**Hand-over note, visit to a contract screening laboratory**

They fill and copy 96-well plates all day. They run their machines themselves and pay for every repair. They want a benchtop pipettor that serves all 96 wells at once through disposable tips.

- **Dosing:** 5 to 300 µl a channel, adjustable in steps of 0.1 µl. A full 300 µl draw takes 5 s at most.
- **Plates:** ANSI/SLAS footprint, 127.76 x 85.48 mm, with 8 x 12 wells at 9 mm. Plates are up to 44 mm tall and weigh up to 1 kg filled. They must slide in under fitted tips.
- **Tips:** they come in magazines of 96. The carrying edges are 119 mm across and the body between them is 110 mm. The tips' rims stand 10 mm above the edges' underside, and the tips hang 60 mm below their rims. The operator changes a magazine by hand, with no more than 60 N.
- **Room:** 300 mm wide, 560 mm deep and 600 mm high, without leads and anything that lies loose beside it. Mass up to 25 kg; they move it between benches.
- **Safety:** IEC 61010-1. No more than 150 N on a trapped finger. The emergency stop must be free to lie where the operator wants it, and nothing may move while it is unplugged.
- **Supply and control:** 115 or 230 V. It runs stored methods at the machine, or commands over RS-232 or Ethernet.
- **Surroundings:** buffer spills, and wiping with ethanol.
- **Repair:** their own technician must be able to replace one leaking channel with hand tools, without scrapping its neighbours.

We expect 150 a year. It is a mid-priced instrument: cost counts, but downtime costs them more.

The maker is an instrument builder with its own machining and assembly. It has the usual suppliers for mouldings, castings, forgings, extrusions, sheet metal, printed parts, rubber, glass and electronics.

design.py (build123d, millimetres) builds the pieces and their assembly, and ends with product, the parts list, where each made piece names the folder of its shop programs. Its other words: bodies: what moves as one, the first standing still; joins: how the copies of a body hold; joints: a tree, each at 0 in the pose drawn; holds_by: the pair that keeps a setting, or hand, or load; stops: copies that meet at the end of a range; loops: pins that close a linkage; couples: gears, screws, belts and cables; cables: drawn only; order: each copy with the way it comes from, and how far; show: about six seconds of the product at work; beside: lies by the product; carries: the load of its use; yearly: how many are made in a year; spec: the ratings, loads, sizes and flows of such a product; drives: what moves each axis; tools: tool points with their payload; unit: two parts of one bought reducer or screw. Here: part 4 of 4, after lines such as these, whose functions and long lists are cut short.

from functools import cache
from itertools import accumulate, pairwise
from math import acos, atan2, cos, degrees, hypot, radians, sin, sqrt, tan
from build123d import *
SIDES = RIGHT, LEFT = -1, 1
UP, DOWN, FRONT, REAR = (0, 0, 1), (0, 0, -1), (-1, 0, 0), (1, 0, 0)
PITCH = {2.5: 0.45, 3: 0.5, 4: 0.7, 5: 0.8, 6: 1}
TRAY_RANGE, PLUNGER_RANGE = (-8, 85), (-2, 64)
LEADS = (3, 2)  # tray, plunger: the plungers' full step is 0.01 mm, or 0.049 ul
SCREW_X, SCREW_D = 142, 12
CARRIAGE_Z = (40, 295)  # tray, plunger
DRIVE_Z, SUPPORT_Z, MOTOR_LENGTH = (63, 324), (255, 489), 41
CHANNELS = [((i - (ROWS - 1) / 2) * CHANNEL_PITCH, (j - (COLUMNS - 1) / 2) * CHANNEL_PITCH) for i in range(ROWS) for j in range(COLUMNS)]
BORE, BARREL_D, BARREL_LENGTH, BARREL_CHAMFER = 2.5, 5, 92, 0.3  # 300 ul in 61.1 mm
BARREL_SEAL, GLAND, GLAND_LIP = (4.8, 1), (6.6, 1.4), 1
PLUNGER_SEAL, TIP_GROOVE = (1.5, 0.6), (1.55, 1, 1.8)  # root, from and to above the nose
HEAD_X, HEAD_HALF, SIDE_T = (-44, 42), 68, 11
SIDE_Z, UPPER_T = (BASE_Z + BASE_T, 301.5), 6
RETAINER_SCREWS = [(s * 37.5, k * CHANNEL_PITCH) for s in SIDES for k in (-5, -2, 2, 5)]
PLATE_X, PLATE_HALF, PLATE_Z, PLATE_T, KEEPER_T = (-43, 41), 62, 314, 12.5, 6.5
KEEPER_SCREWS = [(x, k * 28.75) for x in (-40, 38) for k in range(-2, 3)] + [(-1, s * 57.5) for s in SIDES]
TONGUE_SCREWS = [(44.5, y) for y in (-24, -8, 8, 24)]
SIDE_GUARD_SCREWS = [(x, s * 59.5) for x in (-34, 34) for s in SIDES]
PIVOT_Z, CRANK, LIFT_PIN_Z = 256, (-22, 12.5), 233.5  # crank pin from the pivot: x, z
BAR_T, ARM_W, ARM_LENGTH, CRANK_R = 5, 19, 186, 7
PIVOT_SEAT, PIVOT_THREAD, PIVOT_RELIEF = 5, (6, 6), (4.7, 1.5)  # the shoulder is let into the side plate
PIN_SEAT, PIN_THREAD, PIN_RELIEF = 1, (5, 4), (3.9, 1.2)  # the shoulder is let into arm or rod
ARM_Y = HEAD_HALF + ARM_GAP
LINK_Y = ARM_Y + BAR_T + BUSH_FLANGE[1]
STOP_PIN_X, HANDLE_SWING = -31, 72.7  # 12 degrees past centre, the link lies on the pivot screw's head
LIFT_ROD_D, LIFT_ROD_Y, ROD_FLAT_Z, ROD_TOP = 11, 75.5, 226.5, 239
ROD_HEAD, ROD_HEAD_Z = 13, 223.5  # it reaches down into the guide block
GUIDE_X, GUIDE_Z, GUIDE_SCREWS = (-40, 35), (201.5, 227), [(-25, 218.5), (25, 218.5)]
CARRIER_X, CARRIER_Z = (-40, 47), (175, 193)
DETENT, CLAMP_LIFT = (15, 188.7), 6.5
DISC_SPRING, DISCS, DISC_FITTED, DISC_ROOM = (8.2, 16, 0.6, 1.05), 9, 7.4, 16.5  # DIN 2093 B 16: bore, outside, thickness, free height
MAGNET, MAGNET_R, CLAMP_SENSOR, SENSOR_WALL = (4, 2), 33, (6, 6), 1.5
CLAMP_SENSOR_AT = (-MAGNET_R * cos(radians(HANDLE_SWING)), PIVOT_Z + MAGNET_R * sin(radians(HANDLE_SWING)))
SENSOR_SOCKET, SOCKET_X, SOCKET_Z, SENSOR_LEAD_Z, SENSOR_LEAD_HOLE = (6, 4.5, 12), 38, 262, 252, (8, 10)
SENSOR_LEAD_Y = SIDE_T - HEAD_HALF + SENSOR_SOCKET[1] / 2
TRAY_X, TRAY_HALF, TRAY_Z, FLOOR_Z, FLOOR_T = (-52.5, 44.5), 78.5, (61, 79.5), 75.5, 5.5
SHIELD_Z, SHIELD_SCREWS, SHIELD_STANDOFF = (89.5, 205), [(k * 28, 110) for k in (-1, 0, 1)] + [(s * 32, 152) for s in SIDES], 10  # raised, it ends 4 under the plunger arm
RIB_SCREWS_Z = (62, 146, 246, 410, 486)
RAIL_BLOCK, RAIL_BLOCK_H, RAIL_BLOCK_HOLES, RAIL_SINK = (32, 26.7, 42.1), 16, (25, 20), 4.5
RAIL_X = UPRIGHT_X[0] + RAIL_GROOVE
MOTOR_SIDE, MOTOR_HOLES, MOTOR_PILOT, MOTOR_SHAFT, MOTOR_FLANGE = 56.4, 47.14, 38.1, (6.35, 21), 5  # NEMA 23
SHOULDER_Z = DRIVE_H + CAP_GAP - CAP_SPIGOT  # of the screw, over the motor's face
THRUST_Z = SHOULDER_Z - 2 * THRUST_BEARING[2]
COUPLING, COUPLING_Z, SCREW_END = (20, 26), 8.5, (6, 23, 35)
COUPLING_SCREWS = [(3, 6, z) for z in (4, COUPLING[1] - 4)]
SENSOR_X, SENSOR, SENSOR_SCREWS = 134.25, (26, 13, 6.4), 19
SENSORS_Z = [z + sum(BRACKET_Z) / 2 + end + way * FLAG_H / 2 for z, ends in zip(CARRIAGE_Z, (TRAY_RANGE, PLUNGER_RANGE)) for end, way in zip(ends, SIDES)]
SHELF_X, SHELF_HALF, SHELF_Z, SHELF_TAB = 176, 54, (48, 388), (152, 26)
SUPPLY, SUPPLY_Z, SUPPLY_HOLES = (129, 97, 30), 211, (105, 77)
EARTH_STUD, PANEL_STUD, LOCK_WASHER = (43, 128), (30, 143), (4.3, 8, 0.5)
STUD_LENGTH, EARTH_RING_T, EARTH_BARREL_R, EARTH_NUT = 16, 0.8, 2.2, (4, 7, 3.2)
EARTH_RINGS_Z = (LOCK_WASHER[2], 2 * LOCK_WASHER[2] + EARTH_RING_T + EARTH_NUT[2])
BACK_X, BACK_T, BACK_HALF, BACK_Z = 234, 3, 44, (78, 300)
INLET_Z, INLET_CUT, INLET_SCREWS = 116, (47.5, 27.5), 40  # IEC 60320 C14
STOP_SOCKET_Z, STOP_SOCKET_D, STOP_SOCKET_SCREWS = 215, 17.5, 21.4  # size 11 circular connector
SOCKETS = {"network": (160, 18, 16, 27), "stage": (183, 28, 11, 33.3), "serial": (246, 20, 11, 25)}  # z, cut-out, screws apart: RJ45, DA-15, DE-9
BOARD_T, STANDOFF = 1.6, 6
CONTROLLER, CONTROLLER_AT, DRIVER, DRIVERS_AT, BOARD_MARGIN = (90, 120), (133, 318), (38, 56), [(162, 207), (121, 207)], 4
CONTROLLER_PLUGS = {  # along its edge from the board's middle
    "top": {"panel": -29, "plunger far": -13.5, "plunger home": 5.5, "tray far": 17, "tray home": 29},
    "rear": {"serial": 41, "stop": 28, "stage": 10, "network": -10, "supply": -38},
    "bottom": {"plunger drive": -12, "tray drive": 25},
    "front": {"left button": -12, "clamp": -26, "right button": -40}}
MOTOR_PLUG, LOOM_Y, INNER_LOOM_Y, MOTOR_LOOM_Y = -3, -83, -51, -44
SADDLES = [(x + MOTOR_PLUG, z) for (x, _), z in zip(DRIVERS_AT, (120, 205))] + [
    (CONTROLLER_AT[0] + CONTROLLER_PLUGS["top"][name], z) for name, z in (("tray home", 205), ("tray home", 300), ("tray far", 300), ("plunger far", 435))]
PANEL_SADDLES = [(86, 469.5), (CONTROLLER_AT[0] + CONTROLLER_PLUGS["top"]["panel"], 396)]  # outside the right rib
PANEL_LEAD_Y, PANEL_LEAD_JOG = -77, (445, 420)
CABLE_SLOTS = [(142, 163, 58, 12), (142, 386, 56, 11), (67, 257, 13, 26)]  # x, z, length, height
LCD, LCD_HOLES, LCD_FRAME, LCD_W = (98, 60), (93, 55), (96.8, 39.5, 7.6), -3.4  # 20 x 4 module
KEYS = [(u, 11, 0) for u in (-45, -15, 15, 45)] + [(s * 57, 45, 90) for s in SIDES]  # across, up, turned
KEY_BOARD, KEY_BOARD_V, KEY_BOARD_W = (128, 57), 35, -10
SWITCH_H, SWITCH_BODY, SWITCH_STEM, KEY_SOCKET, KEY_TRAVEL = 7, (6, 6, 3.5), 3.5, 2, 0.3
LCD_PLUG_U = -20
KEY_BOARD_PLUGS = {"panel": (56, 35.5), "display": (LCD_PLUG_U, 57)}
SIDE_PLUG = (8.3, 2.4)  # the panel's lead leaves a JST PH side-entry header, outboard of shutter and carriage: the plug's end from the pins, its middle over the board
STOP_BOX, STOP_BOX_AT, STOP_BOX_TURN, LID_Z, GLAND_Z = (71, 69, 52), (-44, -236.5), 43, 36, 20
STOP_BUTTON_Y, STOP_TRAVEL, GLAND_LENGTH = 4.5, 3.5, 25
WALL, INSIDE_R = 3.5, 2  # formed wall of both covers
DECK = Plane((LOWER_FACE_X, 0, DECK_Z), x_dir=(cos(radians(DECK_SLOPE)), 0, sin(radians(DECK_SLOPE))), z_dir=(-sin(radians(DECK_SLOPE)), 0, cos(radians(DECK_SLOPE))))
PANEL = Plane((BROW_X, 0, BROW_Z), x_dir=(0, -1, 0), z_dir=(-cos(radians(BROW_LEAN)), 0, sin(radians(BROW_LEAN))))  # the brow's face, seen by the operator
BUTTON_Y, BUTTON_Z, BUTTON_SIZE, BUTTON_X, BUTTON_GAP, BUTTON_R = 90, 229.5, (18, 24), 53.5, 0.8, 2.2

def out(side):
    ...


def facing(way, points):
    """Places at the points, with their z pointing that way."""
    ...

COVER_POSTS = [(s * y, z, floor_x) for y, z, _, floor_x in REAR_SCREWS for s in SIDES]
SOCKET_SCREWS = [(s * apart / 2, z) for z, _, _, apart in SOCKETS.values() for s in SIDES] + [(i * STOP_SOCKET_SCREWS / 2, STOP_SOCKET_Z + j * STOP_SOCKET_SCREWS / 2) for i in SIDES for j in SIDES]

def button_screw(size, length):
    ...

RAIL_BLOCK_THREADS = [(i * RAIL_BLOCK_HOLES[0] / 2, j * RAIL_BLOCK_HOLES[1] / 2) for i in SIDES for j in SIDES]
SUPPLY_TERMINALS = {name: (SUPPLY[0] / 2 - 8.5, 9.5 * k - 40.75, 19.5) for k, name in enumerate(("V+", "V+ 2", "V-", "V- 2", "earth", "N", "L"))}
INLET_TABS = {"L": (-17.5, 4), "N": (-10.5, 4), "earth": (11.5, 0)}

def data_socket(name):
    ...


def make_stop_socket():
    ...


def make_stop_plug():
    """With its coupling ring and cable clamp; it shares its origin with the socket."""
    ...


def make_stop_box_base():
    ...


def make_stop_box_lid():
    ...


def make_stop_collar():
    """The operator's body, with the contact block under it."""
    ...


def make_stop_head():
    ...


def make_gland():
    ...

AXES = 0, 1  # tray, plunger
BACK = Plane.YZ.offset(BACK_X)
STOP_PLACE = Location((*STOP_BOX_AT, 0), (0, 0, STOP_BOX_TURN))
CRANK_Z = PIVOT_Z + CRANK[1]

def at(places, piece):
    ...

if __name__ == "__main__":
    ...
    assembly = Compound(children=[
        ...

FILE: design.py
        BACK * Pos(0, SOCKETS["serial"][0]) * data_socket("serial"),  # Serial socket-1
        BACK * Pos(0, STOP_SOCKET_Z) * make_stop_socket(),  # Stop socket-1
        *at([BACK * Pos(y, z, 1 if k < 2 * len(SOCKETS) else 2.4) for k, (y, z) in enumerate(SOCKET_SCREWS)], button_screw(3, 6)),  # Socket screw
        BACK * Pos(0, STOP_SOCKET_Z) * make_stop_plug(),  # Stop plug-1
        STOP_PLACE * make_stop_box_base(),  # Stop box base-1
        STOP_PLACE * make_stop_box_lid(),  # Stop box lid-1
        STOP_PLACE * Pos(0, STOP_BUTTON_Y) * make_stop_collar(),  # Stop button collar-1
        STOP_PLACE * Pos(0, STOP_BUTTON_Y) * make_stop_head(),  # Emergency stop button-1
        STOP_PLACE * facing(REAR, [(STOP_BOX[0] / 2, 0, GLAND_Z)])[0] * make_gland(),  # Stop box gland-1
    ])


# ================================================================ product
LIGHT, DARK, STEEL, OFF_WHITE, OLIVE = "#b9bbbd aluminium", "#3a3b3e aluminium", "stainless steel", "#dcd9d2", "#8f8868"
ALLOY, SHEET_ALLOY, STAINLESS = "aluminium 6061-T6", "aluminium 5052-H32", "stainless steel 304"
TEMPERED = "stainless steel 420"  # from bar sold quenched and tempered


def made(material, finish, *names, **more):
    return {name: {"folder": name.lower().replace(" ", "_"), "material": material, "finish": finish, **more} for name in names}


def standard(size, *names, finish=STEEL):
    return {name: {"bought": size, "finish": finish} for name in names}


def unit(name, material, finish, grams, *threads, **more):
    return {"bought": name, "material": material, "finish": finish, "grams": grams, **({"threads": list(threads)} if threads else {}), **more}


def thread(male, d, start, end, pitch=None):
    start, end = ([0, 0, p] if isinstance(p, (int, float)) else list(p) for p in (start, end))
    return {"male": male, "d": d, "pitch": pitch or PITCH[d], "from": start, "to": end}


def spacer(size, length, grams):
    return unit(f"male-female hexagon standoff M{size} x {length:g} + 6, brass", "brass", "brass", grams, thread(True, size, -0.75, -6), thread(False, size, length, length - min(length - 1, 10)))


RAIL_SET = "profile rail and carriage miniature 15, standard, 460 long, 4.61 kN"
LEAD_SCREW_SET, BALL_SCREW_SET = f"lead screw Tr12 x {LEADS[0]} with plain bronze flange nut, ends machined", f"ball screw and nut 12 x {LEADS[1]}, preloaded, ends machined, 2.5 kN"
MOTOR_SET = f"NEMA stepper motor 23, 56 x {MOTOR_LENGTH}, D shaft 6.35, 0.55 N m, 2 A"
THRUST_SET = "angular contact ball bearing 708, 8 x 22 x 7, matched for preload"
STOP_SET = "emergency stop station 71 x 69, 40 mm head, 1 NC, 3 A"
BUTTON_SETS = [f"push button switch 16 mm, rectangular 18 x 24, momentary, {colour}, lit 5 V" for colour in ("white", "red")]
KEY_SET = "surface-mount tactile switch, 6 square, 7 high, 3.4 N"
LOCK_THREAD = thread(True, 8, SCREW_END[2] - SHOULDER_Z, THRUST_Z + 1.5 - SHOULDER_Z, 1)  # it runs on under the lower bearing
SEAM_STRIPS = ["Crown seam strip", "Right upper seam strip", "Left upper seam strip", "Right lower seam strip", "Left lower seam strip"]
PIVOT_HEIGHT, PIN_HEIGHT, PIN_FLOOR = PIVOT_Z - SIDE_Z[0], LIFT_PIN_Z - CARRIER_Z[1], ARM_Y + BAR_T - PIN_SEAT - LIFT_ROD_Y

PIECES = {
    **made("aluminium A356", OFF_WHITE + " paint", "Foot"),
    **made(ALLOY, LIGHT, "Upright", "Right rib", "Left rib", "Carriage", "Nut bracket", "Drive block", "Bearing cap", "End support", "Tray bracket", "Tray", "Backstop",
           "Plunger plate", "Right guide block", "Left guide block", "Magazine carrier"),
    **made(ALLOY, LIGHT, "Right side plate", threads=[thread(False, PIVOT_THREAD[0], (0, PIVOT_SEAT, PIVOT_HEIGHT), (0, SIDE_T, PIVOT_HEIGHT))]),
    **made(ALLOY, LIGHT, "Left side plate", threads=[thread(False, PIVOT_THREAD[0], (0, -PIVOT_SEAT, PIVOT_HEIGHT), (0, -SIDE_T, PIVOT_HEIGHT))]),
    **made(ALLOY, "#8e9092 aluminium", "Keeper"),
    **made(ALLOY, DARK, "Mount plate", "Base plate", "Upper plate", "Barrel retainer", "Plunger arm", "Right side guard", "Left side guard"),
    **made("PC", "clear", "Guard"),
    **made(STAINLESS, STEEL, "Plunger", "Link"),
    **made(STAINLESS, STEEL, "Right handle arm", threads=[thread(False, PIN_THREAD[0], (*CRANK, BAR_T - PIN_SEAT), (*CRANK, 0))]),
    **made(STAINLESS, STEEL, "Left handle arm", threads=[thread(False, PIN_THREAD[0], (*CRANK, PIN_SEAT), (*CRANK, BAR_T))]),
    **made(TEMPERED, STEEL, "Lift rod", threads=[thread(False, PIN_THREAD[0], (0, PIN_FLOOR, PIN_HEIGHT), (0, -ROD_HEAD / 2, PIN_HEIGHT))]),
    **made(TEMPERED, STEEL, "Pivot screw", threads=[thread(True, PIVOT_THREAD[0], -PIVOT_RELIEF[1], -PIVOT_THREAD[1])]),
    **made(TEMPERED, STEEL, "Link pin", threads=[thread(True, PIN_THREAD[0], -PIN_RELIEF[1], -PIN_THREAD[1])]),
    **made("phosphor bronze", "bronze", "Link bush", "Pivot bush", "Thrust washer"),
    **made("stainless steel 316", STEEL, "Outlet sleeve"),
    **made("PTFE", "white plastic", "Plunger tip", set=True),
    **made("silicone", "#e8e4da rubber", "Sealing pad", "Barrel cushion", "Plunger cushion"),
    **made("PA12", "#1f3a5c plastic", "Grip"),
    **made("PA12", "#55575a plastic", *SEAM_STRIPS),
    **made("PA12", OFF_WHITE + " paint", "Right carrying handle", "Left carrying handle"),
    **made("PA12", OLIVE + " paint", "Bezel", "Key"),
    **made("ABS V0", OFF_WHITE + " plastic", "Front cover", "Rear cover"),
    **made("ABS", OFF_WHITE + " plastic", "Lower cover post", "Upper cover post"),
    **made(SHEET_ALLOY, "aluminium", "Flag", "Shutter", "Splash shield", "Button bracket", "Supply shelf", "Connector panel"),
    **made("FR4", "green", "Controller board", "Driver board", "Tray driver board", "Key board"),

    **standard("ISO4762 M2.5x8", "Coupling screw"),
    **standard("ISO4762 M3x10", "Block screw", "Guard screw"), **standard("ISO4762 M3x12", "Rail screw"), **standard("ISO4762 M3x20", "Backstop screw"),
    **standard("ISO4762 M4x10", "Tray screw"), **standard("ISO7380 M5x10", "Carrier screw"),
    **standard("ISO4762 M4x12", "Base screw", "Flange screw", "Guide screw"), **standard("ISO4762 M4x16", "Bracket screw"), **standard("ISO4762 M4x20", "End support screw", "Front cover screw"),
    **standard("ISO4762 M5x16", "Motor screw", "Web screw"), **standard("ISO4762 M5x25", "Drive block screw", "Carrying handle screw"),
    **standard("ISO4762 M6x20", "Rib screw"), **standard("ISO10642 M6x30", "Foot bolt"),
    **standard("ISO7380 M3x4", "Supply screw"), **standard("ISO7380 M3x6", "Board screw", "Socket screw", "Shield screw"),
    **standard("ISO7380 M3x8", "Flag screw", "Shutter screw", "Bezel screw", "Button bracket screw"), **standard("ISO7380 M3x10", "Bearing cap screw", "Switch screw"),
    **standard("ISO7380 M3x12", "Keeper screw"), **standard("ISO7380 M3x16", "Tongue screw"),
    **standard("ISO7380 M4x10", "Panel screw"), **standard("ISO7380 M4x12", "Nut screw", "Rear cover screw"), **standard("ISO7380 M4x16", "Shelf screw"),
    **standard("ISO10642 M3x8", "Grip screw", "Inlet screw", "Side guard screw"), **standard("ISO10642 M3x12", "Retainer screw"), **standard("ISO10642 M4x12", "Upper screw"), **standard("ISO10642 M5x16", "Mount screw"),
    **standard("ISO4026 M4x8", "Levelling screw"), **standard("TAPPING 2.2x6.5", "Display screw", "Key board screw"),
    **standard("ISO2338 4x12", "Foot dowel", "Head dowel"), **standard("MAGNET 4x2", "Handle magnet", finish="nickel"), **standard("ISO4032 M4", "Earth nut"),
    **standard("ISO7089 M3", "Supply washer"), **standard("ISO7089 M5", "Carrying handle washer"), **standard("CLINCH M4", "Clinch nut"), **standard(f"STUD M4x{STUD_LENGTH}", "Earth stud"),
    **standard("INSERT M3x4", "Bezel insert", finish="brass"), **standard("INSERT M4x8", "Post insert", finish="brass"),
    **standard("FOOT 16x2", "Rubber foot", finish="black rubber"), **standard("FOOT 10x3", "End buffer", finish="black rubber"),
    **standard("BEARING 626", "End bearing outer ring", "End bearing inner ring"),
    "Barrel seal": {"bought": f"ORING {BARREL_SEAL[0]}x{BARREL_SEAL[1]}", "material": "rubber FKM", "finish": "black rubber"},
    "Plunger seal": {"bought": f"ORING {PLUNGER_SEAL[0]}x{PLUNGER_SEAL[1]}", "material": "rubber FKM", "finish": "black rubber"},

    "Rail": unit(RAIL_SET, "bearing steel", "ground steel", 488),
    "Rail block": unit(RAIL_SET, "bearing steel", "ground steel", 59, *(thread(False, 3, (-RAIL_BLOCK_H, y, z), (4 - RAIL_BLOCK_H, y, z)) for y, z in RAIL_BLOCK_THREADS)),
    "Lead screw": unit(LEAD_SCREW_SET, "stainless steel 303", "bright steel", 120, LOCK_THREAD),
    "Lead screw nut": unit(LEAD_SCREW_SET, "phosphor bronze", "bronze", 70),
    "Ball screw": unit(BALL_SCREW_SET, "bearing steel", "bright steel", 105, LOCK_THREAD),
    "Ball nut": unit(BALL_SCREW_SET, "bearing steel", "grey steel", 62),
    "Thrust bearing outer ring": unit(THRUST_SET, "bearing steel", "ground steel", 8),
    "Thrust bearing inner ring": unit(THRUST_SET, "bearing steel", "ground steel", 4),
    "Circlip": unit("shaft circlip DIN 471 6 x 0.7, groove 5.7 x 0.8", "spring steel", "blackened spring steel", 0.14, flexible=True),
    "Coupling": unit("clamping beam coupling 20 x 26, bores 6.35 and 6, 1.5 N m", "aluminium", "aluminium", 18, *(thread(False, 2.5, (-0.4, y, z), (-7, y, z)) for _, y, z in COUPLING_SCREWS)),
    "Stepper motor": unit(MOTOR_SET, "laminated steel", "black paint", 464),
    "Stepper motor shaft": unit(MOTOR_SET, "stainless steel 303", "ground steel", 8),
    "Lock nut": unit("thin nut ISO 4035 M8 x 1, with thread lock", "stainless steel 304", STEEL, 3, thread(False, 8, 0, 4, 1)),
    "Home and limit switch": unit("slotted optical switch, 5 mm gap, 5 V 15 mA", "PBT", "black plastic", 3),
    "Clamp sensor": unit("Hall-effect switch, potted in a 6 mm barrel, 20 mT, open collector, 5 V 5 mA", "PBT", "black plastic", 0.5),
    "Clamp sensor socket": unit("keyed wire-to-wire socket, 3 pins, 1.25 mm pitch, on a self-adhesive base", "PA6", "white plastic", 0.3),
    "Barrel": unit(f"precision bore borosilicate glass tube {BARREL_D} x {BORE} x {BARREL_LENGTH}, ends chamfered", "glass", "clear", 3),
    "Magazine detent": unit("slotted spring ball plunger M6, 14 long, 7 to 14 N, with thread lock", "mild steel", "blackened steel", 2.5, thread(True, 6, 0, -14)),
    **dict.fromkeys(("Disc spring", "Pivot spring"), unit("disc spring DIN 2093 B, 16 x 8.2 x 0.6, 410 N", "spring steel 51CrV4", "phosphated, dark grey", 0.7, flexible=True)),
    "Spring washer": unit("large or penny washer ISO7093 M5, 15 x 1, zinc steel", "mild steel", "zinc steel", 1.2),
    **dict.fromkeys(("Stop pin", "Locating pin"), unit("hardened dowel pin ISO 8734 4 x 12, stainless", "stainless steel 420", STEEL, 1.2)),
    "Wire saddle": unit("self-adhesive locking wire saddle, 20 high", "PA6", "white plastic", 0.4),
    "Bezel washer": unit("rubber washer 3.2 x 7 x 0.8", "rubber EPDM", "black rubber", 0.03),
    "Board standoff": spacer(3, STANDOFF, 1.4),
    "Shield standoff": spacer(3, SHIELD_STANDOFF, 2),
    "Panel standoff": spacer(4, BACK_X - BACK_T - SHELF_X, 19),
    "Upper cover standoff": spacer(4, COVER_POSTS[0][2] - WALL - SHELF_X, 14),
    "Lower cover standoff": spacer(4, COVER_POSTS[2][2] - WALL - SHELF_X, 28),
    "Power supply": unit("enclosed power supply 24 V 108 W, 4.5 A, 129 x 97 x 30, 115 or 230 V", "aluminium", "aluminium", 340,
                         *(thread(False, 3, (i * SUPPLY_HOLES[0] / 2, j * SUPPLY_HOLES[1] / 2, 0), (i * SUPPLY_HOLES[0] / 2, j * SUPPLY_HOLES[1] / 2, 3)) for i in SIDES for j in SIDES)),
    "Earth ring terminal": unit("insulated ring terminal for M4 and 0.75 mm2 wire", "copper, tinned", "tin", 0.6),
    **dict.fromkeys(("Earth lock washer", "Bonding washer"), unit("toothed lock washer DIN 6798 A 4.3", "spring steel", "zinc steel", 0.15)),
    "Mains inlet": unit("IEC appliance inlet with switch and fuse, C14, 10 A, screwed", "PA6", "black plastic", 30),
    "Network socket": unit("RJ45 panel socket with serial to Ethernet module, 5 V", "PBT", "nickel", 10),
    "Stage socket": unit("D-sub socket DA-15, panel mount", "mild steel", "nickel", 9),
    "Serial socket": unit("D-sub socket DE-9, panel mount", "mild steel", "nickel", 7),
    "Stop socket": unit("circular connector socket, size 11, 4 pins, square flange", "PA6-GF30", "black plastic", 9, thread(True, 16, 5, 14, 1)),
    "Stop plug": unit("circular connector plug, size 11, 4 pins, with coupling ring and cable clamp", "PA6-GF30", "black plastic", 18, thread(False, 16, 5, 14, 1)),
    "Stop box base": unit(STOP_SET, "ABS", "#dfe0df plastic", 60, thread(False, 16, (STOP_BOX[0] / 2, 0, GLAND_Z), (STOP_BOX[0] / 2 - 9, 0, GLAND_Z), 1.5)),
    "Stop box lid": unit(STOP_SET, "ABS", "#eab308 plastic", 40),
    "Stop button collar": unit(STOP_SET, "PA6", "black plastic", 20),
    "Emergency stop button": unit(STOP_SET, "PA6", "#c8202a plastic", 14),
    "Stop box gland": unit("cable gland M16, 4 to 8 mm", "PA6", "black plastic", 6, thread(True, 16, 0, -8, 1.5)),
    "Dispense button": unit(BUTTON_SETS[0], "PBT", "black plastic", 8, thread(True, 16, 0, -12, 1)),
    "Dispense button lens": unit(BUTTON_SETS[0], "PC", "#d5d9e0 plastic", 1),  # both lenses move in their buttons
    "Halt button": unit(BUTTON_SETS[1], "PBT", "black plastic", 8, thread(True, 16, 0, -12, 1)),
    "Halt button lens": unit(BUTTON_SETS[1], "PC", "#d23a22 plastic", 1),
    "Button nut": unit("panel nut M16 x 1", "brass", "nickel", 2.3, thread(False, 16, 0, 2.5, 1)),
    "Display": unit("character LCD module 2004, 20 x 4, 98 x 60, 5 V", "glass", "#2f3320 plastic", 67),
    "Key switch": unit(KEY_SET, "PA6", "black plastic", 0.25),
    "Key switch stem": unit(KEY_SET, "PA6", "black plastic", 0.05)}


def copies(name, last, first=1):
    return [f"{name}-{k}" for k in range(first, last + 1)]


def share(name, axis, each=1):
    """The copies that belong to one axis, or to one side."""
    return copies(name, (axis + 1) * each, axis * each + 1)


def put(names, way=None, travel=30):
    names = [names] if isinstance(names, str) else names
    return {"put": [n if n[-1].isdigit() or n[0] == "@" else n + "-1" for n in names], **({"from": list(way), "travel": travel} if way else {})}


def both_sides(name, each=1, travel=30):
    return [put(share(name, k, each), out(s), travel) for k, s in enumerate(SIDES)]


def group(name, steps, way, travel):
    return [{"group": name, "steps": steps}, put("@" + name, way, travel)]


N = len(CHANNELS)
ALL_SADDLES = copies("Wire saddle", len(SADDLES + PANEL_SADDLES))
NAMES = [("tray", "Lead screw", "Lead screw nut"), ("plunger", "Ball screw", "Ball nut")]
TO_PANEL, BEHIND_PANEL = tuple(PANEL.z_dir), tuple(-PANEL.z_dir)
TO_GLAND = (cos(radians(STOP_BOX_TURN)), sin(radians(STOP_BOX_TURN)), 0)


def carriage_copies(k):
    counts = {"Carriage": 1, "Rail block": 4, "Block screw": 16, "Nut bracket": 1, "Bracket screw": 4, "Flag": 1, "Flag screw": 2, "Nut screw": 4, "Web screw": 4}
    return [c for name, each in counts.items() for c in share(name, k, each)] + [NAMES[k][2] + "-1"]


def rotor_copies(k):
    counts = {"Stepper motor shaft": 1, "Coupling": 1, "Coupling screw": 2, "Lock nut": 1, "Thrust bearing inner ring": 2, "End bearing inner ring": 1, "Circlip": 1}
    return [NAMES[k][1] + "-1"] + [c for name, each in counts.items() for c in share(name, k, each)]


def motor_copies(k):
    return share("Stepper motor", k) + share("Stepper motor shaft", k)


def earth_steps(k, way):
    first, *washers = share("Earth lock washer", k, 3)
    stack = [first, *(c for layer in zip(share("Earth ring terminal", k, 2), washers, share("Earth nut", k, 2)) for c in layer)]
    return [put(share("Earth stud", k), tuple(-v for v in way)), *(put(c, way, STUD_LENGTH) for c in stack)]


def drive_steps(k):
    axis, screw_name, nut_name = NAMES[k]
    bearings = [put([f"Thrust bearing {ring_name} ring-{2 * k + n}" for ring_name in ("outer", "inner")], UP) for n in (1, 2)]
    block = [put(share("Drive block", k)), *bearings, put(share("Bearing cap", k), UP), put(share("Bearing cap screw", k, 4), UP)]
    steps = [put([screw_name, nut_name]), put(share("Nut bracket", k), DOWN, 110), put(share("Flag", k), out(RIGHT)), put(share("Flag screw", k, 2), out(RIGHT)),
             *group(axis + " bearing block", block, DOWN, 60), put(share("Lock nut", k), DOWN, 50), put(share("Coupling", k), DOWN, 50),
             put(motor_copies(k), DOWN), put(share("Motor screw", k, 4), DOWN, 70), put(share("Coupling screw", k, 2), REAR, 40),
             put(share("End bearing outer ring", k) + share("End bearing inner ring", k), UP), put(share("Circlip", k), UP, 10)]
    return [*group(axis + " drive", steps, REAR, 90), put(share("Drive block screw", k, 4), REAR, 80), put(share("Bracket screw", k, 4), FRONT),
            put(share("Nut screw", k, 4), UP), put(share("End support", k), UP), put(share("End support screw", k, 2), REAR)]


def button_steps(k, name):
    steps = [put(share("Button bracket", k)), put([name, name + " lens"], FRONT), put(share("Button nut", k), REAR)]
    return group(name.lower(), steps, out(SIDES[k]), 40)


def link_steps(k):
    s = SIDES[k]
    return [*group(("right", "left")[k] + " link", [put(share("Link", k)), put(share("Link bush", k, 2), out(-s))], out(s), 20), put(share("Link pin", k, 2), out(s))]


def channel_groups(name, first, *then):
    """One small group for each channel; the pieces after the first come from the way that is given with each."""
    groups = [{"group": f"{name} {k}", "steps": [put(f"{first}-{k}"), *(put(f"{piece}-{k}", way, 10) for piece, way in then)]} for k in range(1, N + 1)]
    return groups, ["@" + step["group"] for step in groups]


FRAME_STEPS = [
    put("Upright"), put(copies("End buffer", 4), FRONT), put(copies("Rail", 2), FRONT), put(copies("Rail screw", 24), FRONT), put(copies("Rail block", 8), UP, 490),
    put(copies("Carriage", 2), FRONT), put(copies("Block screw", 32), FRONT), *drive_steps(0), *drive_steps(1),
    *group("right rib", [put("Right rib"), put(copies("Home and limit switch", 4), out(LEFT)), put(copies("Switch screw", 8), out(LEFT)),
                         put(ALL_SADDLES[:len(SADDLES)], out(LEFT)), put(ALL_SADDLES[len(SADDLES):] + copies("Board standoff", 12), out(RIGHT))], out(RIGHT), 40),
    put("Left rib", out(LEFT)), *both_sides("Rib screw", len(RIB_SCREWS_Z))]
SHELF_STEPS = [
    put("Supply shelf"), put(copies("Clinch nut", 8), FRONT), put(copies("Clinch nut", 10, 9), out(LEFT), 10), put(copies("Clinch nut", 12, 11), out(RIGHT), 10), *earth_steps(0, REAR),
    put("Power supply", REAR), put(copies("Supply washer", 4), FRONT), put(copies("Supply screw", 4), FRONT),
    put(copies("Panel standoff", 4) + copies("Upper cover standoff", 2) + copies("Lower cover standoff", 2), REAR)]
BACK_STEPS = [
    put("Connector panel"), *earth_steps(1, FRONT), put(["Mains inlet", "Network socket", "Stage socket", "Serial socket", "Stop socket"], REAR, 40), put(copies("Inlet screw", 2) + copies("Socket screw", len(SOCKET_SCREWS)), REAR)]
BEZEL_STEPS = [
    put("Bezel"), put(copies("Bezel insert", 4), BEHIND_PANEL), put(copies("Key", 6), BEHIND_PANEL), put("Display", BEHIND_PANEL), put(copies("Display screw", 4), BEHIND_PANEL),
    *group("key board", [put("Key board"), put(copies("Key switch", 6) + copies("Key switch stem", 6), TO_PANEL)], BEHIND_PANEL, 30), put(copies("Key board screw", 6), BEHIND_PANEL)]
FRONT_STEPS = [put("Front cover"), put(SEAM_STRIPS, REAR), put(copies("Lower cover post", 2) + copies("Upper cover post", 2), REAR, 60), put(copies("Post insert", 4), REAR)]
PLUNGER_GROUPS, PLUNGERS = channel_groups("plunger", "Plunger", ("Plunger tip", DOWN), ("Plunger seal", DOWN))
HEAD_STEPS = [
    put("Base plate"), put(copies("Head dowel", 2), UP), put(copies("Outlet sleeve", N), UP), put(copies("Barrel seal", N), UP), put(["Right side plate", "Left side plate"], UP), put(copies("Base screw", 4), DOWN),
    put(copies("Locating pin", 2), REAR), put(["Clamp sensor", "Clamp sensor socket"], out(LEFT)), put(copies("Head dowel", 4, 3), UP), put("Upper plate", UP), put(copies("Upper screw", 4), UP),
    put(copies("Barrel", N), UP, 100), put("Barrel cushion", UP), put("Barrel retainer", UP), put(copies("Retainer screw", len(RETAINER_SCREWS)), UP),
    put(["Right side guard", "Left side guard"], UP), put(copies("Side guard screw", len(SIDE_GUARD_SCREWS)), UP), put("Sealing pad", DOWN),
    # the plunger plate lies on two parallels while the plungers go through it, one after another
    put("Plunger plate", UP), *PLUNGER_GROUPS, put(PLUNGERS, UP, 120), put("Plunger cushion", UP), put("Keeper", UP), put(copies("Keeper screw", len(KEEPER_SCREWS)), UP),
    put("Guard", FRONT), put(copies("Guard screw", 4), FRONT), *both_sides("Stop pin"), put("Right guide block", out(RIGHT)), put("Left guide block", out(LEFT)), *both_sides("Guide screw", 2)]
CARRIER_STEPS = [
    put(copies("Lift rod", 2), UP, 55), put("Magazine carrier", DOWN), *(put([f"Disc spring-{k}", f"Disc spring-{DISCS + k}"], DOWN) for k in range(DISCS, 0, -1)),
    put(copies("Spring washer", 2), DOWN), put(copies("Carrier screw", 2), DOWN), put("Magazine detent", out(RIGHT))]
HANDLE_STEPS = [put("Grip"), put(["Right handle arm", "Left handle arm"], REAR), put(copies("Grip screw", 2), DOWN), *both_sides("Pivot bush"), put("Handle magnet", out(LEFT))]
TRAY_STEPS = [put("Tray bracket"), put(copies("Levelling screw", 4), DOWN), put("Tray", UP), put(copies("Tray screw", 2), DOWN)]
ORDER = [
    put("Foot"), put(copies("Rubber foot", 4), DOWN, 10), put(copies("Foot dowel", 2), UP), *group("frame", FRAME_STEPS, UP, 40), put(copies("Foot bolt", 6), DOWN, 40),
    *group("supply shelf", SHELF_STEPS, REAR, 70), *both_sides("Bonding washer", 2), *both_sides("Shelf screw", 2), *group("connector panel", BACK_STEPS, REAR, 40), put(copies("Panel screw", 4), REAR),
    put(["Controller board", "Tray driver board", "Driver board"], out(RIGHT)), put(copies("Board screw", 12), out(RIGHT)),
    *button_steps(0, "Dispense button"), *button_steps(1, "Halt button"), *both_sides("Button bracket screw", 2),
    put("Plunger arm", FRONT), put(share("Web screw", 1, 4), FRONT, 100), put("Shutter", FRONT), put(copies("Shutter screw", 2), UP),
    put(copies("Shield standoff", len(SHIELD_SCREWS)), FRONT), put("Splash shield", FRONT), put(copies("Shield screw", len(SHIELD_SCREWS)), FRONT),
    *group("front cover", FRONT_STEPS, FRONT, 130), put(copies("Front cover screw", 4), REAR),
    *group("control panel", BEZEL_STEPS, TO_PANEL, 30), put(copies("Bezel washer", 4), BEHIND_PANEL), put(copies("Bezel screw", 4), BEHIND_PANEL),
    put("Mount plate", FRONT), put(copies("Mount screw", 4), FRONT), *group("head", HEAD_STEPS, FRONT, 40), put(copies("Flange screw", 4), FRONT, 20), put(copies("Tongue screw", len(TONGUE_SCREWS)), UP, 80),
    *CARRIER_STEPS, *(put(c, out(s)) for k, s in enumerate(SIDES) for c in share("Pivot spring", k, 2) + share("Thrust washer", k)),
    *group("handle", HANDLE_STEPS, FRONT, 70), *both_sides("Pivot screw"), *link_steps(0), *link_steps(1),
    *group("tray", TRAY_STEPS, FRONT, 40), put(share("Web screw", 0, 4), FRONT, 130), put("Backstop", UP), put(copies("Backstop screw", 2), UP),
    put("Rear cover", tuple(DECK.x_dir), 170), put(copies("Rear cover screw", 4), REAR),
    put("Right carrying handle", out(RIGHT), 60), put("Left carrying handle", out(LEFT), 60), *both_sides("Carrying handle washer", 2, 50), *both_sides("Carrying handle screw", 2, 70),
    put("Stop plug", REAR), put(["Stop box base", "Stop box lid", "Stop button collar", "Emergency stop button"], UP), put("Stop box gland", TO_GLAND)]


def cable(d, colour, *corners):
    """A cable on the frame, from corner to corner, each rounded to a little over three diameters."""
    points = [Vector(p) for p in corners]
    ways = [(q - p).normalized() for p, q in pairwise(points)]
    run = [(points[0], ways[0])]
    for p, (a, b) in zip(points[1:], pairwise(ways)):
        reach = 3.1 * d * tan(radians(a.get_angle(b)) / 2)
        run += [(p - a * reach, a), (p + b * reach, b)]
    run.append((points[-1], ways[-1]))
    return {"d": d, "finish": colour + " rubber", "through": [["frame", [round(v, 2) for v in p], [round(v, 3) for v in way]] for p, way in run]}


def plug(name):
    """Where a lead leaves the controller."""
    edge, along = next((edge, plugs[name]) for edge, plugs in CONTROLLER_PLUGS.items() if name in plugs)
    wide, high = (size / 2 - 1 for size in CONTROLLER)
    u, v = {"top": (along, high), "bottom": (along, -high), "rear": (wide, along), "front": (-wide, along)}[edge]
    return CONTROLLER_AT[0] + u, LOOM_Y, CONTROLLER_AT[1] + v


def switch_lead(name, z):
    x, slot_z = plug(name)[0], CABLE_SLOTS[1][1]
    on_switch = [(x, INNER_LOOM_Y, z - SENSOR[2] / 2)] if abs(x - SENSOR_X) < 6 else [(SENSOR_X + (6.3 if x > SENSOR_X else -6.3), INNER_LOOM_Y, z), (x, INNER_LOOM_Y, z)]
    return cable(2.5, "black", plug(name), (x, LOOM_Y, slot_z), (x, INNER_LOOM_Y, slot_z), *on_switch[::-1])


def motor_lead(k, jog_z):
    (x, z), slot_z, lead_z = DRIVERS_AT[k], CABLE_SLOTS[0][1], DRIVE_Z[k] - MOTOR_LENGTH + 10.5
    x += MOTOR_PLUG
    return cable(4, "grey", (x, LOOM_Y, z - DRIVER[1] / 2 + 1), (x, LOOM_Y, slot_z), (x, MOTOR_LOOM_Y, slot_z), (x, MOTOR_LOOM_Y, jog_z[0]), (SCREW_X, MOTOR_LOOM_Y, jog_z[1]),
                 (SCREW_X, MOTOR_LOOM_Y, lead_z), (SCREW_X, -MOTOR_SIDE / 2 - 2, lead_z))


def driver_lead(k):
    (x, y, z), (to_x, to_z) = plug(NAMES[k][0] + " drive"), DRIVERS_AT[k]
    return {"d": 4, "finish": "grey rubber", "through": [["frame", [x, y, z], list(DOWN)], ["frame", [to_x, y, to_z + DRIVER[1] / 2 - 1], list(DOWN)]]}


def socket_lead(name, lane_y, z, width):
    x, y, top = plug(name)
    return cable(3.5, "grey", (x, y, top), (x + 11, y, top), (BACK_X - 12, lane_y, top - 45), (BACK_X - 12, lane_y, z), (BACK_X - 12, -width / 2, z))


def sensor_wire(colour, shift):
    """One of the three wires between the clamp sensor and its socket."""
    x, z = SOCKET_X + shift, CLAMP_SENSOR_AT[1] + shift
    return cable(0.9, colour, (x, SENSOR_LEAD_Y, SOCKET_Z + SENSOR_SOCKET[2]), (x, SENSOR_LEAD_Y, z), (CLAMP_SENSOR_AT[0], SENSOR_LEAD_Y, z),
                 (CLAMP_SENSOR_AT[0], SENSOR_WALL + CLAMP_SENSOR[1] - HEAD_HALF, z))


def terminal(name, x):
    return x, SUPPLY_TERMINALS[name][1], SUPPLY_Z - SUPPLY[0] / 2 + 2


def supply_wire(colour, name, dz, x, lane_y, low):
    edge, y, z = plug("supply")
    return cable(2, colour, (edge, y, z + dz), (x, y, z + dz), (x, lane_y, z + dz), (x, lane_y, low), (x, terminal(name, x)[1], low), terminal(name, x))


def inlet_tab(name, x=BACK_X - 32):
    return x, INLET_TABS[name][0], INLET_Z + INLET_TABS[name][1]


def on_panel(*points):
    return [tuple((PANEL * Pos(p)).position) for p in points]


def stop_cable():
    points = [(STOP_PLACE * Pos(STOP_BOX[0] / 2 + GLAND_LENGTH - 2, 0, GLAND_Z)).position, *map(Vector, STOP_CABLE), Vector(BACK_X + 52, 0, STOP_SOCKET_Z)]
    ways = [Vector(TO_GLAND), *((q - p).normalized() for p, q in zip(points, points[2:])), Vector(FRONT)]
    return {"d": 7, "finish": "#6f7278 rubber", "through": [["frame", [round(v, 1) for v in p], [round(v, 3) for v in way]] for p, way in zip(points, ways)]}


STOP_CABLE = [(31, -174, 24), (75, -163, 29), (174, -139, 31), (278, -113, 31), (381, -63, 41), (455, -15, 120), (435, 0, 225), (384, 0, 251), (345, 0, 247), (312, 0, 224)]
KEY_BOARD_BACK, BUTTON_TOP = KEY_BOARD_W - BOARD_T, BUTTON_Z + 5.5
PANEL_PLUG = on_panel((KEY_BOARD_PLUGS["panel"][0] + SIDE_PLUG[0], KEY_BOARD_PLUGS["panel"][1], KEY_BOARD_BACK - SIDE_PLUG[1]))[0]
EARTH_IN, EARTH_ON = (z + EARTH_BARREL_R for z in EARTH_RINGS_Z)
CABLES = [
    cable(2.2, "brown", inlet_tab("L"), inlet_tab("L", 185), (185, SUPPLY_TERMINALS["L"][1], 134), terminal("L", 185)),
    cable(2.2, "blue", inlet_tab("N"), inlet_tab("N", 191), (191, SUPPLY_TERMINALS["N"][1], 138), terminal("N", 191)),
    cable(2.2, "#7fae2a", inlet_tab("earth"), inlet_tab("earth", 194), (194, PANEL_STUD[0], INLET_Z), (BACK_X - BACK_T - EARTH_IN, PANEL_STUD[0], INLET_Z), (BACK_X - BACK_T - EARTH_IN, PANEL_STUD[0], PANEL_STUD[1] - 16.5)),
    cable(2.2, "#7fae2a", (BACK_X - BACK_T - EARTH_ON, PANEL_STUD[0], PANEL_STUD[1] + 16.5), (BACK_X - BACK_T - EARTH_ON, PANEL_STUD[0], 168), (214, EARTH_STUD[0], 168), (214, EARTH_STUD[0], 84),
          (SHELF_X + EARTH_IN, EARTH_STUD[0], 84), (SHELF_X + EARTH_IN, EARTH_STUD[0], EARTH_STUD[1] - 16.5)),
    cable(2.2, "#7fae2a", (SHELF_X + EARTH_ON, EARTH_STUD[0] - 16.5, EARTH_STUD[1]), (SHELF_X + 4, SUPPLY_TERMINALS["earth"][1], EARTH_STUD[1]), terminal("earth", SHELF_X + 4)),
    supply_wire("red", "V+", 2, 189, -54, 136), supply_wire("black", "V-", -2, 186, -57, 129),
    driver_lead(0), driver_lead(1), motor_lead(0, (100, 70)), motor_lead(1, (238, 259)),
    *(switch_lead(name, z) for name, z in zip(("tray home", "tray far", "plunger home", "plunger far"), SENSORS_Z)),
    *(socket_lead(name, lane_y, *SOCKETS[name][:2]) for name, lane_y in (("serial", -42), ("stage", -52), ("network", -57))), socket_lead("stop", -47, STOP_SOCKET_Z, STOP_SOCKET_D - 0.4),
    cable(2.5, "black", plug("right button"), (79, LOOM_Y, plug("right button")[2]), (79, LOOM_Y, 258), (90, -BUTTON_Y, 246), (90, -BUTTON_Y, BUTTON_TOP)),
    cable(2.5, "black", plug("left button"), (65.5, LOOM_Y, plug("left button")[2]), (65.5, LOOM_Y, 265),
          *((x, y, 265) for x, y in ((65.5, -52), (84, -52), (84, 52), (65.5, 52))),  # well behind the tray's shield, and between the carriages
          (65.5, -LOOM_Y, 265), (90, BUTTON_Y, 265), (90, BUTTON_Y, BUTTON_TOP)),
    # its loop lets the head come off its pins far enough to be unplugged, and hangs beside the tray's shield
    cable(2.2, "black", plug("clamp"), (69.5, LOOM_Y, plug("clamp")[2]), (69.5, LOOM_Y, SENSOR_LEAD_Z),
          *((x, SENSOR_LEAD_Y, z) for x, z in ((69.5, SENSOR_LEAD_Z), (69.5, 212), (54, 212), (54, SENSOR_LEAD_Z), (SOCKET_X, SENSOR_LEAD_Z))),
          (SOCKET_X, SENSOR_LEAD_Y, SOCKET_Z)),
    sensor_wire("red", -1.25), sensor_wire("white", 0), sensor_wire("black", 1.25),
    # two saddles hold it outside the right rib; unclipped and unplugged at the controller, it comes away with the bezel
    cable(4, "grey", plug("panel"), (PANEL_SADDLES[1][0], LOOM_Y, PANEL_LEAD_JOG[1]), *((PANEL_SADDLES[0][0], LOOM_Y, z) for z in (PANEL_LEAD_JOG[0], PANEL_PLUG[2])),
          (PANEL_PLUG[0], PANEL_LEAD_Y, PANEL_PLUG[2]), PANEL_PLUG),
    *(cable(1.2, "grey", *on_panel((u, 74.5, LCD_W - BOARD_T - 2.5), (u, 74.5, -24), (u, KEY_BOARD_PLUGS["display"][1], -24), (u, KEY_BOARD_PLUGS["display"][1], KEY_BOARD_BACK)))
      for u in (LCD_PLUG_U + 2 * k - 11 for k in range(12))),
    stop_cable()]

SWING_AXIS = [0, 1, 0]
product = {
    "name": "Benchtop 96-channel pipettor",
    "yearly": 150,
    "pieces": PIECES,
    "bodies": {
        "frame": ["Foot-1"],
        "tray": carriage_copies(0) + ["Tray bracket-1", "Tray-1", "Backstop-1", "Splash shield-1"] + copies("Tray screw", 2) + copies("Levelling screw", 4) + copies("Backstop screw", 2)
        + copies("Shield standoff", len(SHIELD_SCREWS)) + copies("Shield screw", len(SHIELD_SCREWS)),
        "plunger": carriage_copies(1) + ["Plunger arm-1", "Shutter-1", "Plunger plate-1", "Plunger cushion-1", "Keeper-1"] + copies("Shutter screw", 2) + copies("Tongue screw", len(TONGUE_SCREWS))
        + copies("Keeper screw", len(KEEPER_SCREWS)) + copies("Plunger", N) + copies("Plunger tip", N) + copies("Plunger seal", N),
        "tray screw": rotor_copies(0),
        "plunger screw": rotor_copies(1),
        "handle": ["Grip-1", "Right handle arm-1", "Left handle arm-1", "Handle magnet-1", "Link pin-1", "Link pin-3"] + copies("Grip screw", 2) + copies("Pivot bush", 2),
        "right link": ["Link-1"] + share("Link bush", 0, 2),
        "left link": ["Link-2"] + share("Link bush", 1, 2),
        "carrier": ["Magazine carrier-1", "Magazine detent-1", "Link pin-2", "Link pin-4"] + copies("Lift rod", 2) + copies("Disc spring", 2 * DISCS)
        + copies("Spring washer", 2) + copies("Carrier screw", 2),  # the springs give only under a magazine
        "stop button": ["Emergency stop button-1"],
        **{f"key {k + 1}": share("Key", k) + share("Key switch stem", k) for k in range(len(KEYS))}},

    "joins": [
        *([c, "Foot-1", "glue"] for c in copies("Rubber foot", 4)), *([c, "Upright-1", "glue"] for c in copies("End buffer", 4)),
        *([c, "Right rib-1", "glue"] for c in ALL_SADDLES),
        # the foot's and the head's dowels are m6 in H7, a light drive fit, and are trapped at both ends
        *([c, "Foot-1", "press"] for c in copies("Foot dowel", 2)),
        *([f"Head dowel-{k + 1}", plate, "press"] for k, plate in enumerate(("Right side plate-1", "Left side plate-1") * 2)),
        *([f"{pin}-{k + 1}", plate, "press"] for pin in ("Stop pin", "Locating pin") for k, plate in enumerate(("Right side plate-1", "Left side plate-1"))),
        ["Clamp sensor-1", "Right side plate-1", "glue"], ["Clamp sensor socket-1", "Right side plate-1", "glue"], ["Handle magnet-1", "Right handle arm-1", "glue"],
        *([f"Coupling-{k + 1}", shaft, "clamp"] for k in AXES for shaft in (NAMES[k][1] + "-1", motor_copies(k)[1])),
        *([f"Circlip-{k + 1}", NAMES[k][1] + "-1", "snap"] for k in AXES),
        *([tip, rod, "crimp"] for tip, rod in zip(copies("Plunger tip", N), copies("Plunger", N))),
        *(["Sealing pad-1", sleeve, "press"] for sleeve in copies("Outlet sleeve", N)),
        *([bush, arm, "press"] for bush, arm in zip(copies("Pivot bush", 2), ("Right handle arm-1", "Left handle arm-1"))),
        *([bush, f"Link-{k // 2 + 1}", "press"] for k, bush in enumerate(copies("Link bush", 4))),
        *([post, "Front cover-1", "glue"] for post in copies("Lower cover post", 2) + copies("Upper cover post", 2)),
        *([strip + "-1", "Front cover-1", "glue"] for strip in SEAM_STRIPS),  # with gap-filling methacrylate, which holds on ABS and on sintered nylon
        *([insert, post, "press"] for insert, post in zip(copies("Post insert", 4), copies("Lower cover post", 2) + copies("Upper cover post", 2))),  # melted in
        *([c, "Bezel-1", "press"] for c in copies("Bezel insert", 4)),  # melted in
        *([c, "Key board-1", "solder"] for c in copies("Key switch", 6)),
        *([key, stem, "press"] for key, stem in zip(copies("Key", 6), copies("Key switch stem", 6))),
        *([c, "Supply shelf-1", "press"] for c in copies("Clinch nut", 12) + ["Earth stud-1"]), ["Earth stud-2", "Connector panel-1", "press"]],
    "joints": [
        {"name": "tray", "type": "slide", "on": "frame", "moves": "tray", "at": [RAIL_X, 0, CARRIAGE_Z[0]], "axis": list(UP), "range": list(TRAY_RANGE)},
        {"name": "plunger", "type": "slide", "on": "frame", "moves": "plunger", "at": [RAIL_X, 0, CARRIAGE_Z[1]], "axis": list(UP), "range": list(PLUNGER_RANGE)},
        *({"name": NAMES[k][0] + " screw", "type": "hinge", "on": "frame", "moves": NAMES[k][0] + " screw", "at": [SCREW_X, 0, DRIVE_Z[k] + THRUST_Z], "axis": list(UP)} for k in AXES),
        # closed on a magazine, the disc springs and the pad hold the handle past centre; the pivots' friction of 0.9 N m only keeps it from dropping without one
        {"name": "tip handle", "type": "hinge", "on": "frame", "moves": "handle", "at": [0, 0, PIVOT_Z], "axis": SWING_AXIS, "range": [0, HANDLE_SWING], "holds_by": ["Thrust washer-1", "Right handle arm-1"]},
        *({"name": name, "type": "hinge", "on": "handle", "moves": name, "at": [CRANK[0], s * LINK_Y, CRANK_Z], "axis": SWING_AXIS} for name, s in zip(("right link", "left link"), SIDES)),
        {"name": "carrier", "type": "slide", "on": "frame", "moves": "carrier", "at": [0, LIFT_ROD_Y, GUIDE_Z[0]], "axis": list(UP), "range": [0, CLAMP_LIFT]},
        # it latches when pushed, and is turned to let go
        {"name": "emergency stop", "type": "slide", "on": "frame", "moves": "stop button", "at": list((STOP_PLACE * Pos(0, STOP_BUTTON_Y, STOP_BOX[2])).position), "axis": list(DOWN), "range": [0, STOP_TRAVEL]},
        *({"name": f"key {k + 1}", "type": "slide", "on": "frame", "moves": f"key {k + 1}", "at": list(on_panel((u, v, KEY_BOARD_W))[0]), "axis": list(BEHIND_PANEL), "range": [0, KEY_TRAVEL]}
          for k, (u, v, _) in enumerate(KEYS))],
    "loops": [{"between": [name, "carrier"], "at": [0, s * LINK_Y, LIFT_PIN_Z], "axis": SWING_AXIS} for name, s in zip(("right link", "left link"), SIDES)],
    "stops": [{"joint": "tip handle", "at": 0, "between": ["Right handle arm-1", "Stop pin-1"]}, {"joint": "tip handle", "at": HANDLE_SWING, "between": ["Link-1", "Pivot screw-1"]}],
    "couples": [{"follows": axis + " screw", "drive": axis, "ratio": -360 / lead, "between": [screw_name + "-1", nut_name + "-1"], "unit": True} for (axis, screw_name, nut_name), lead in zip(NAMES, LEADS)],
    "drives": [
        {"joint": "tray", "by": motor_copies(0), "rated": 70, "peak": 140, "speed": 30},
        {"joint": "plunger", "by": motor_copies(1), "rated": 400, "peak": 800, "speed": 15}],  # drawing up; the closing stroke is held to 300 N, for a finger over the head
    "tools": [{"on": "Tray-1", "at": [0, 0, FLOOR_Z], "payload_kg": 1}],
    # Mains, 115 or 230 V: inlet with fuse and two-pole switch, brown and blue to the supply; earth to the connector panel's stud, on to the shelf's and
    # to the supply, on each stud with the incoming wire under a nut of its own. Toothed washers under the shelf's screws bite through the frame's anodising.
    # 24 V, 4.5 A: from the supply by the red and black wires to the controller. It feeds the 5 V regulator and the stop loop.
    # Stop loop: controller, stop socket, grey cable, the station's closed contact, and back. Opened, it drops the relay, turns off the
    # power MOSFET behind the relay and takes the drivers' enable away, each by itself. The microcontroller reads the loop and the output of each switch.
    # 24 V switched, 3 A: the relay closes without load, and the MOSFET then charges the driver boards with under 2 A,
    # through seven-core leads that also carry step, direction, enable, fault and each driver's serial line.
    # The tray's driver gives its stepper 0.66 A a phase, set by its shunts: 0.18 N m, and 0.16 at the 600 rpm of full speed. Tray and payload take 0.06 to 0.07 N m,
    # drag included; the weight keeps the plain nut on one flank. The screw stalls at 115 to 156 N, of which 136 N at most reach a finger.
    # Downward, resistors on its direction line hold it to 0.44 A: the screw then presses with 104 N at most, and with the weight 127 N reach a finger.
    # The plungers' driver takes its current from the direction line, through resistors, so that it holds from power-up and with no register set.
    # Upward, where nothing closes, it gives 1.15 A: 0.32 N m and 890 N, which also breaks a head loose after storage. Downward it gives 0.38 A: 0.105 N m and 300 N, to which it falls with a lag
    # of 50 ms, so that the seals (304 N from rest) are moving within the first 0.3 mm of a down stroke. An open line counts as downward.
    # Both drivers are strapped to the current chopper (SpreadCycle), which holds these currents in every cycle, and the plungers' driver stays in it. Over its serial line
    # the tray's driver alone is set to the voltage chopper, with the shortest blank time, and given each direction's stall threshold, at which the fault line stops the tray and backs it off.
    # The motors have four-core leads, no brake and no encoder: the lead screw locks itself, and the seals' drag holds the plungers.
    # 5 V, 0.5 A: microcontroller, four optical switches, the clamp's Hall switch and two lit buttons (a lead each), serial, network and stage sockets,
    # and the four-core lead to the key board, which serves the keys and, by twelve wires, the display. There is no fan.
    # The serial and stop leads end in JST PH plugs and the controller's other leads in JST XH, so that any two of its headers that take the same plug have supply and ground on the same pins.
    "cables": CABLES,
    "order": ORDER,
    "show": [
        {"move": {"tip handle": HANDLE_SWING}, "seconds": 1}, {"move": {"tray": 70}, "seconds": 1}, {"move": {"plunger": 61}, "seconds": 1.3}, {"move": {"tray": 20}, "seconds": 0.7},
        {"move": {"tray": 66}, "seconds": 0.7}, {"move": {"plunger": 0}, "seconds": 1.3}, {"move": {"tray": 0}, "seconds": 0.9}, {"move": {"tip handle": 0}, "seconds": 0.8}],
    "carries": [{"on": ["Tray-1"], "newtons": 10}],
    "beside": ["Stop box base-1", "Stop box lid-1", "Stop button collar-1", "Stop box gland-1"],
    "spec": {"grams": 22000, "volts": 230, "watts": 108,
             "loads": [{"on": "Plunger plate-1", "newtons": 400, "way": list(DOWN), "at": [0, 0, PLATE_Z]}, {"joint": "tip handle", "newtons": 60}]}}
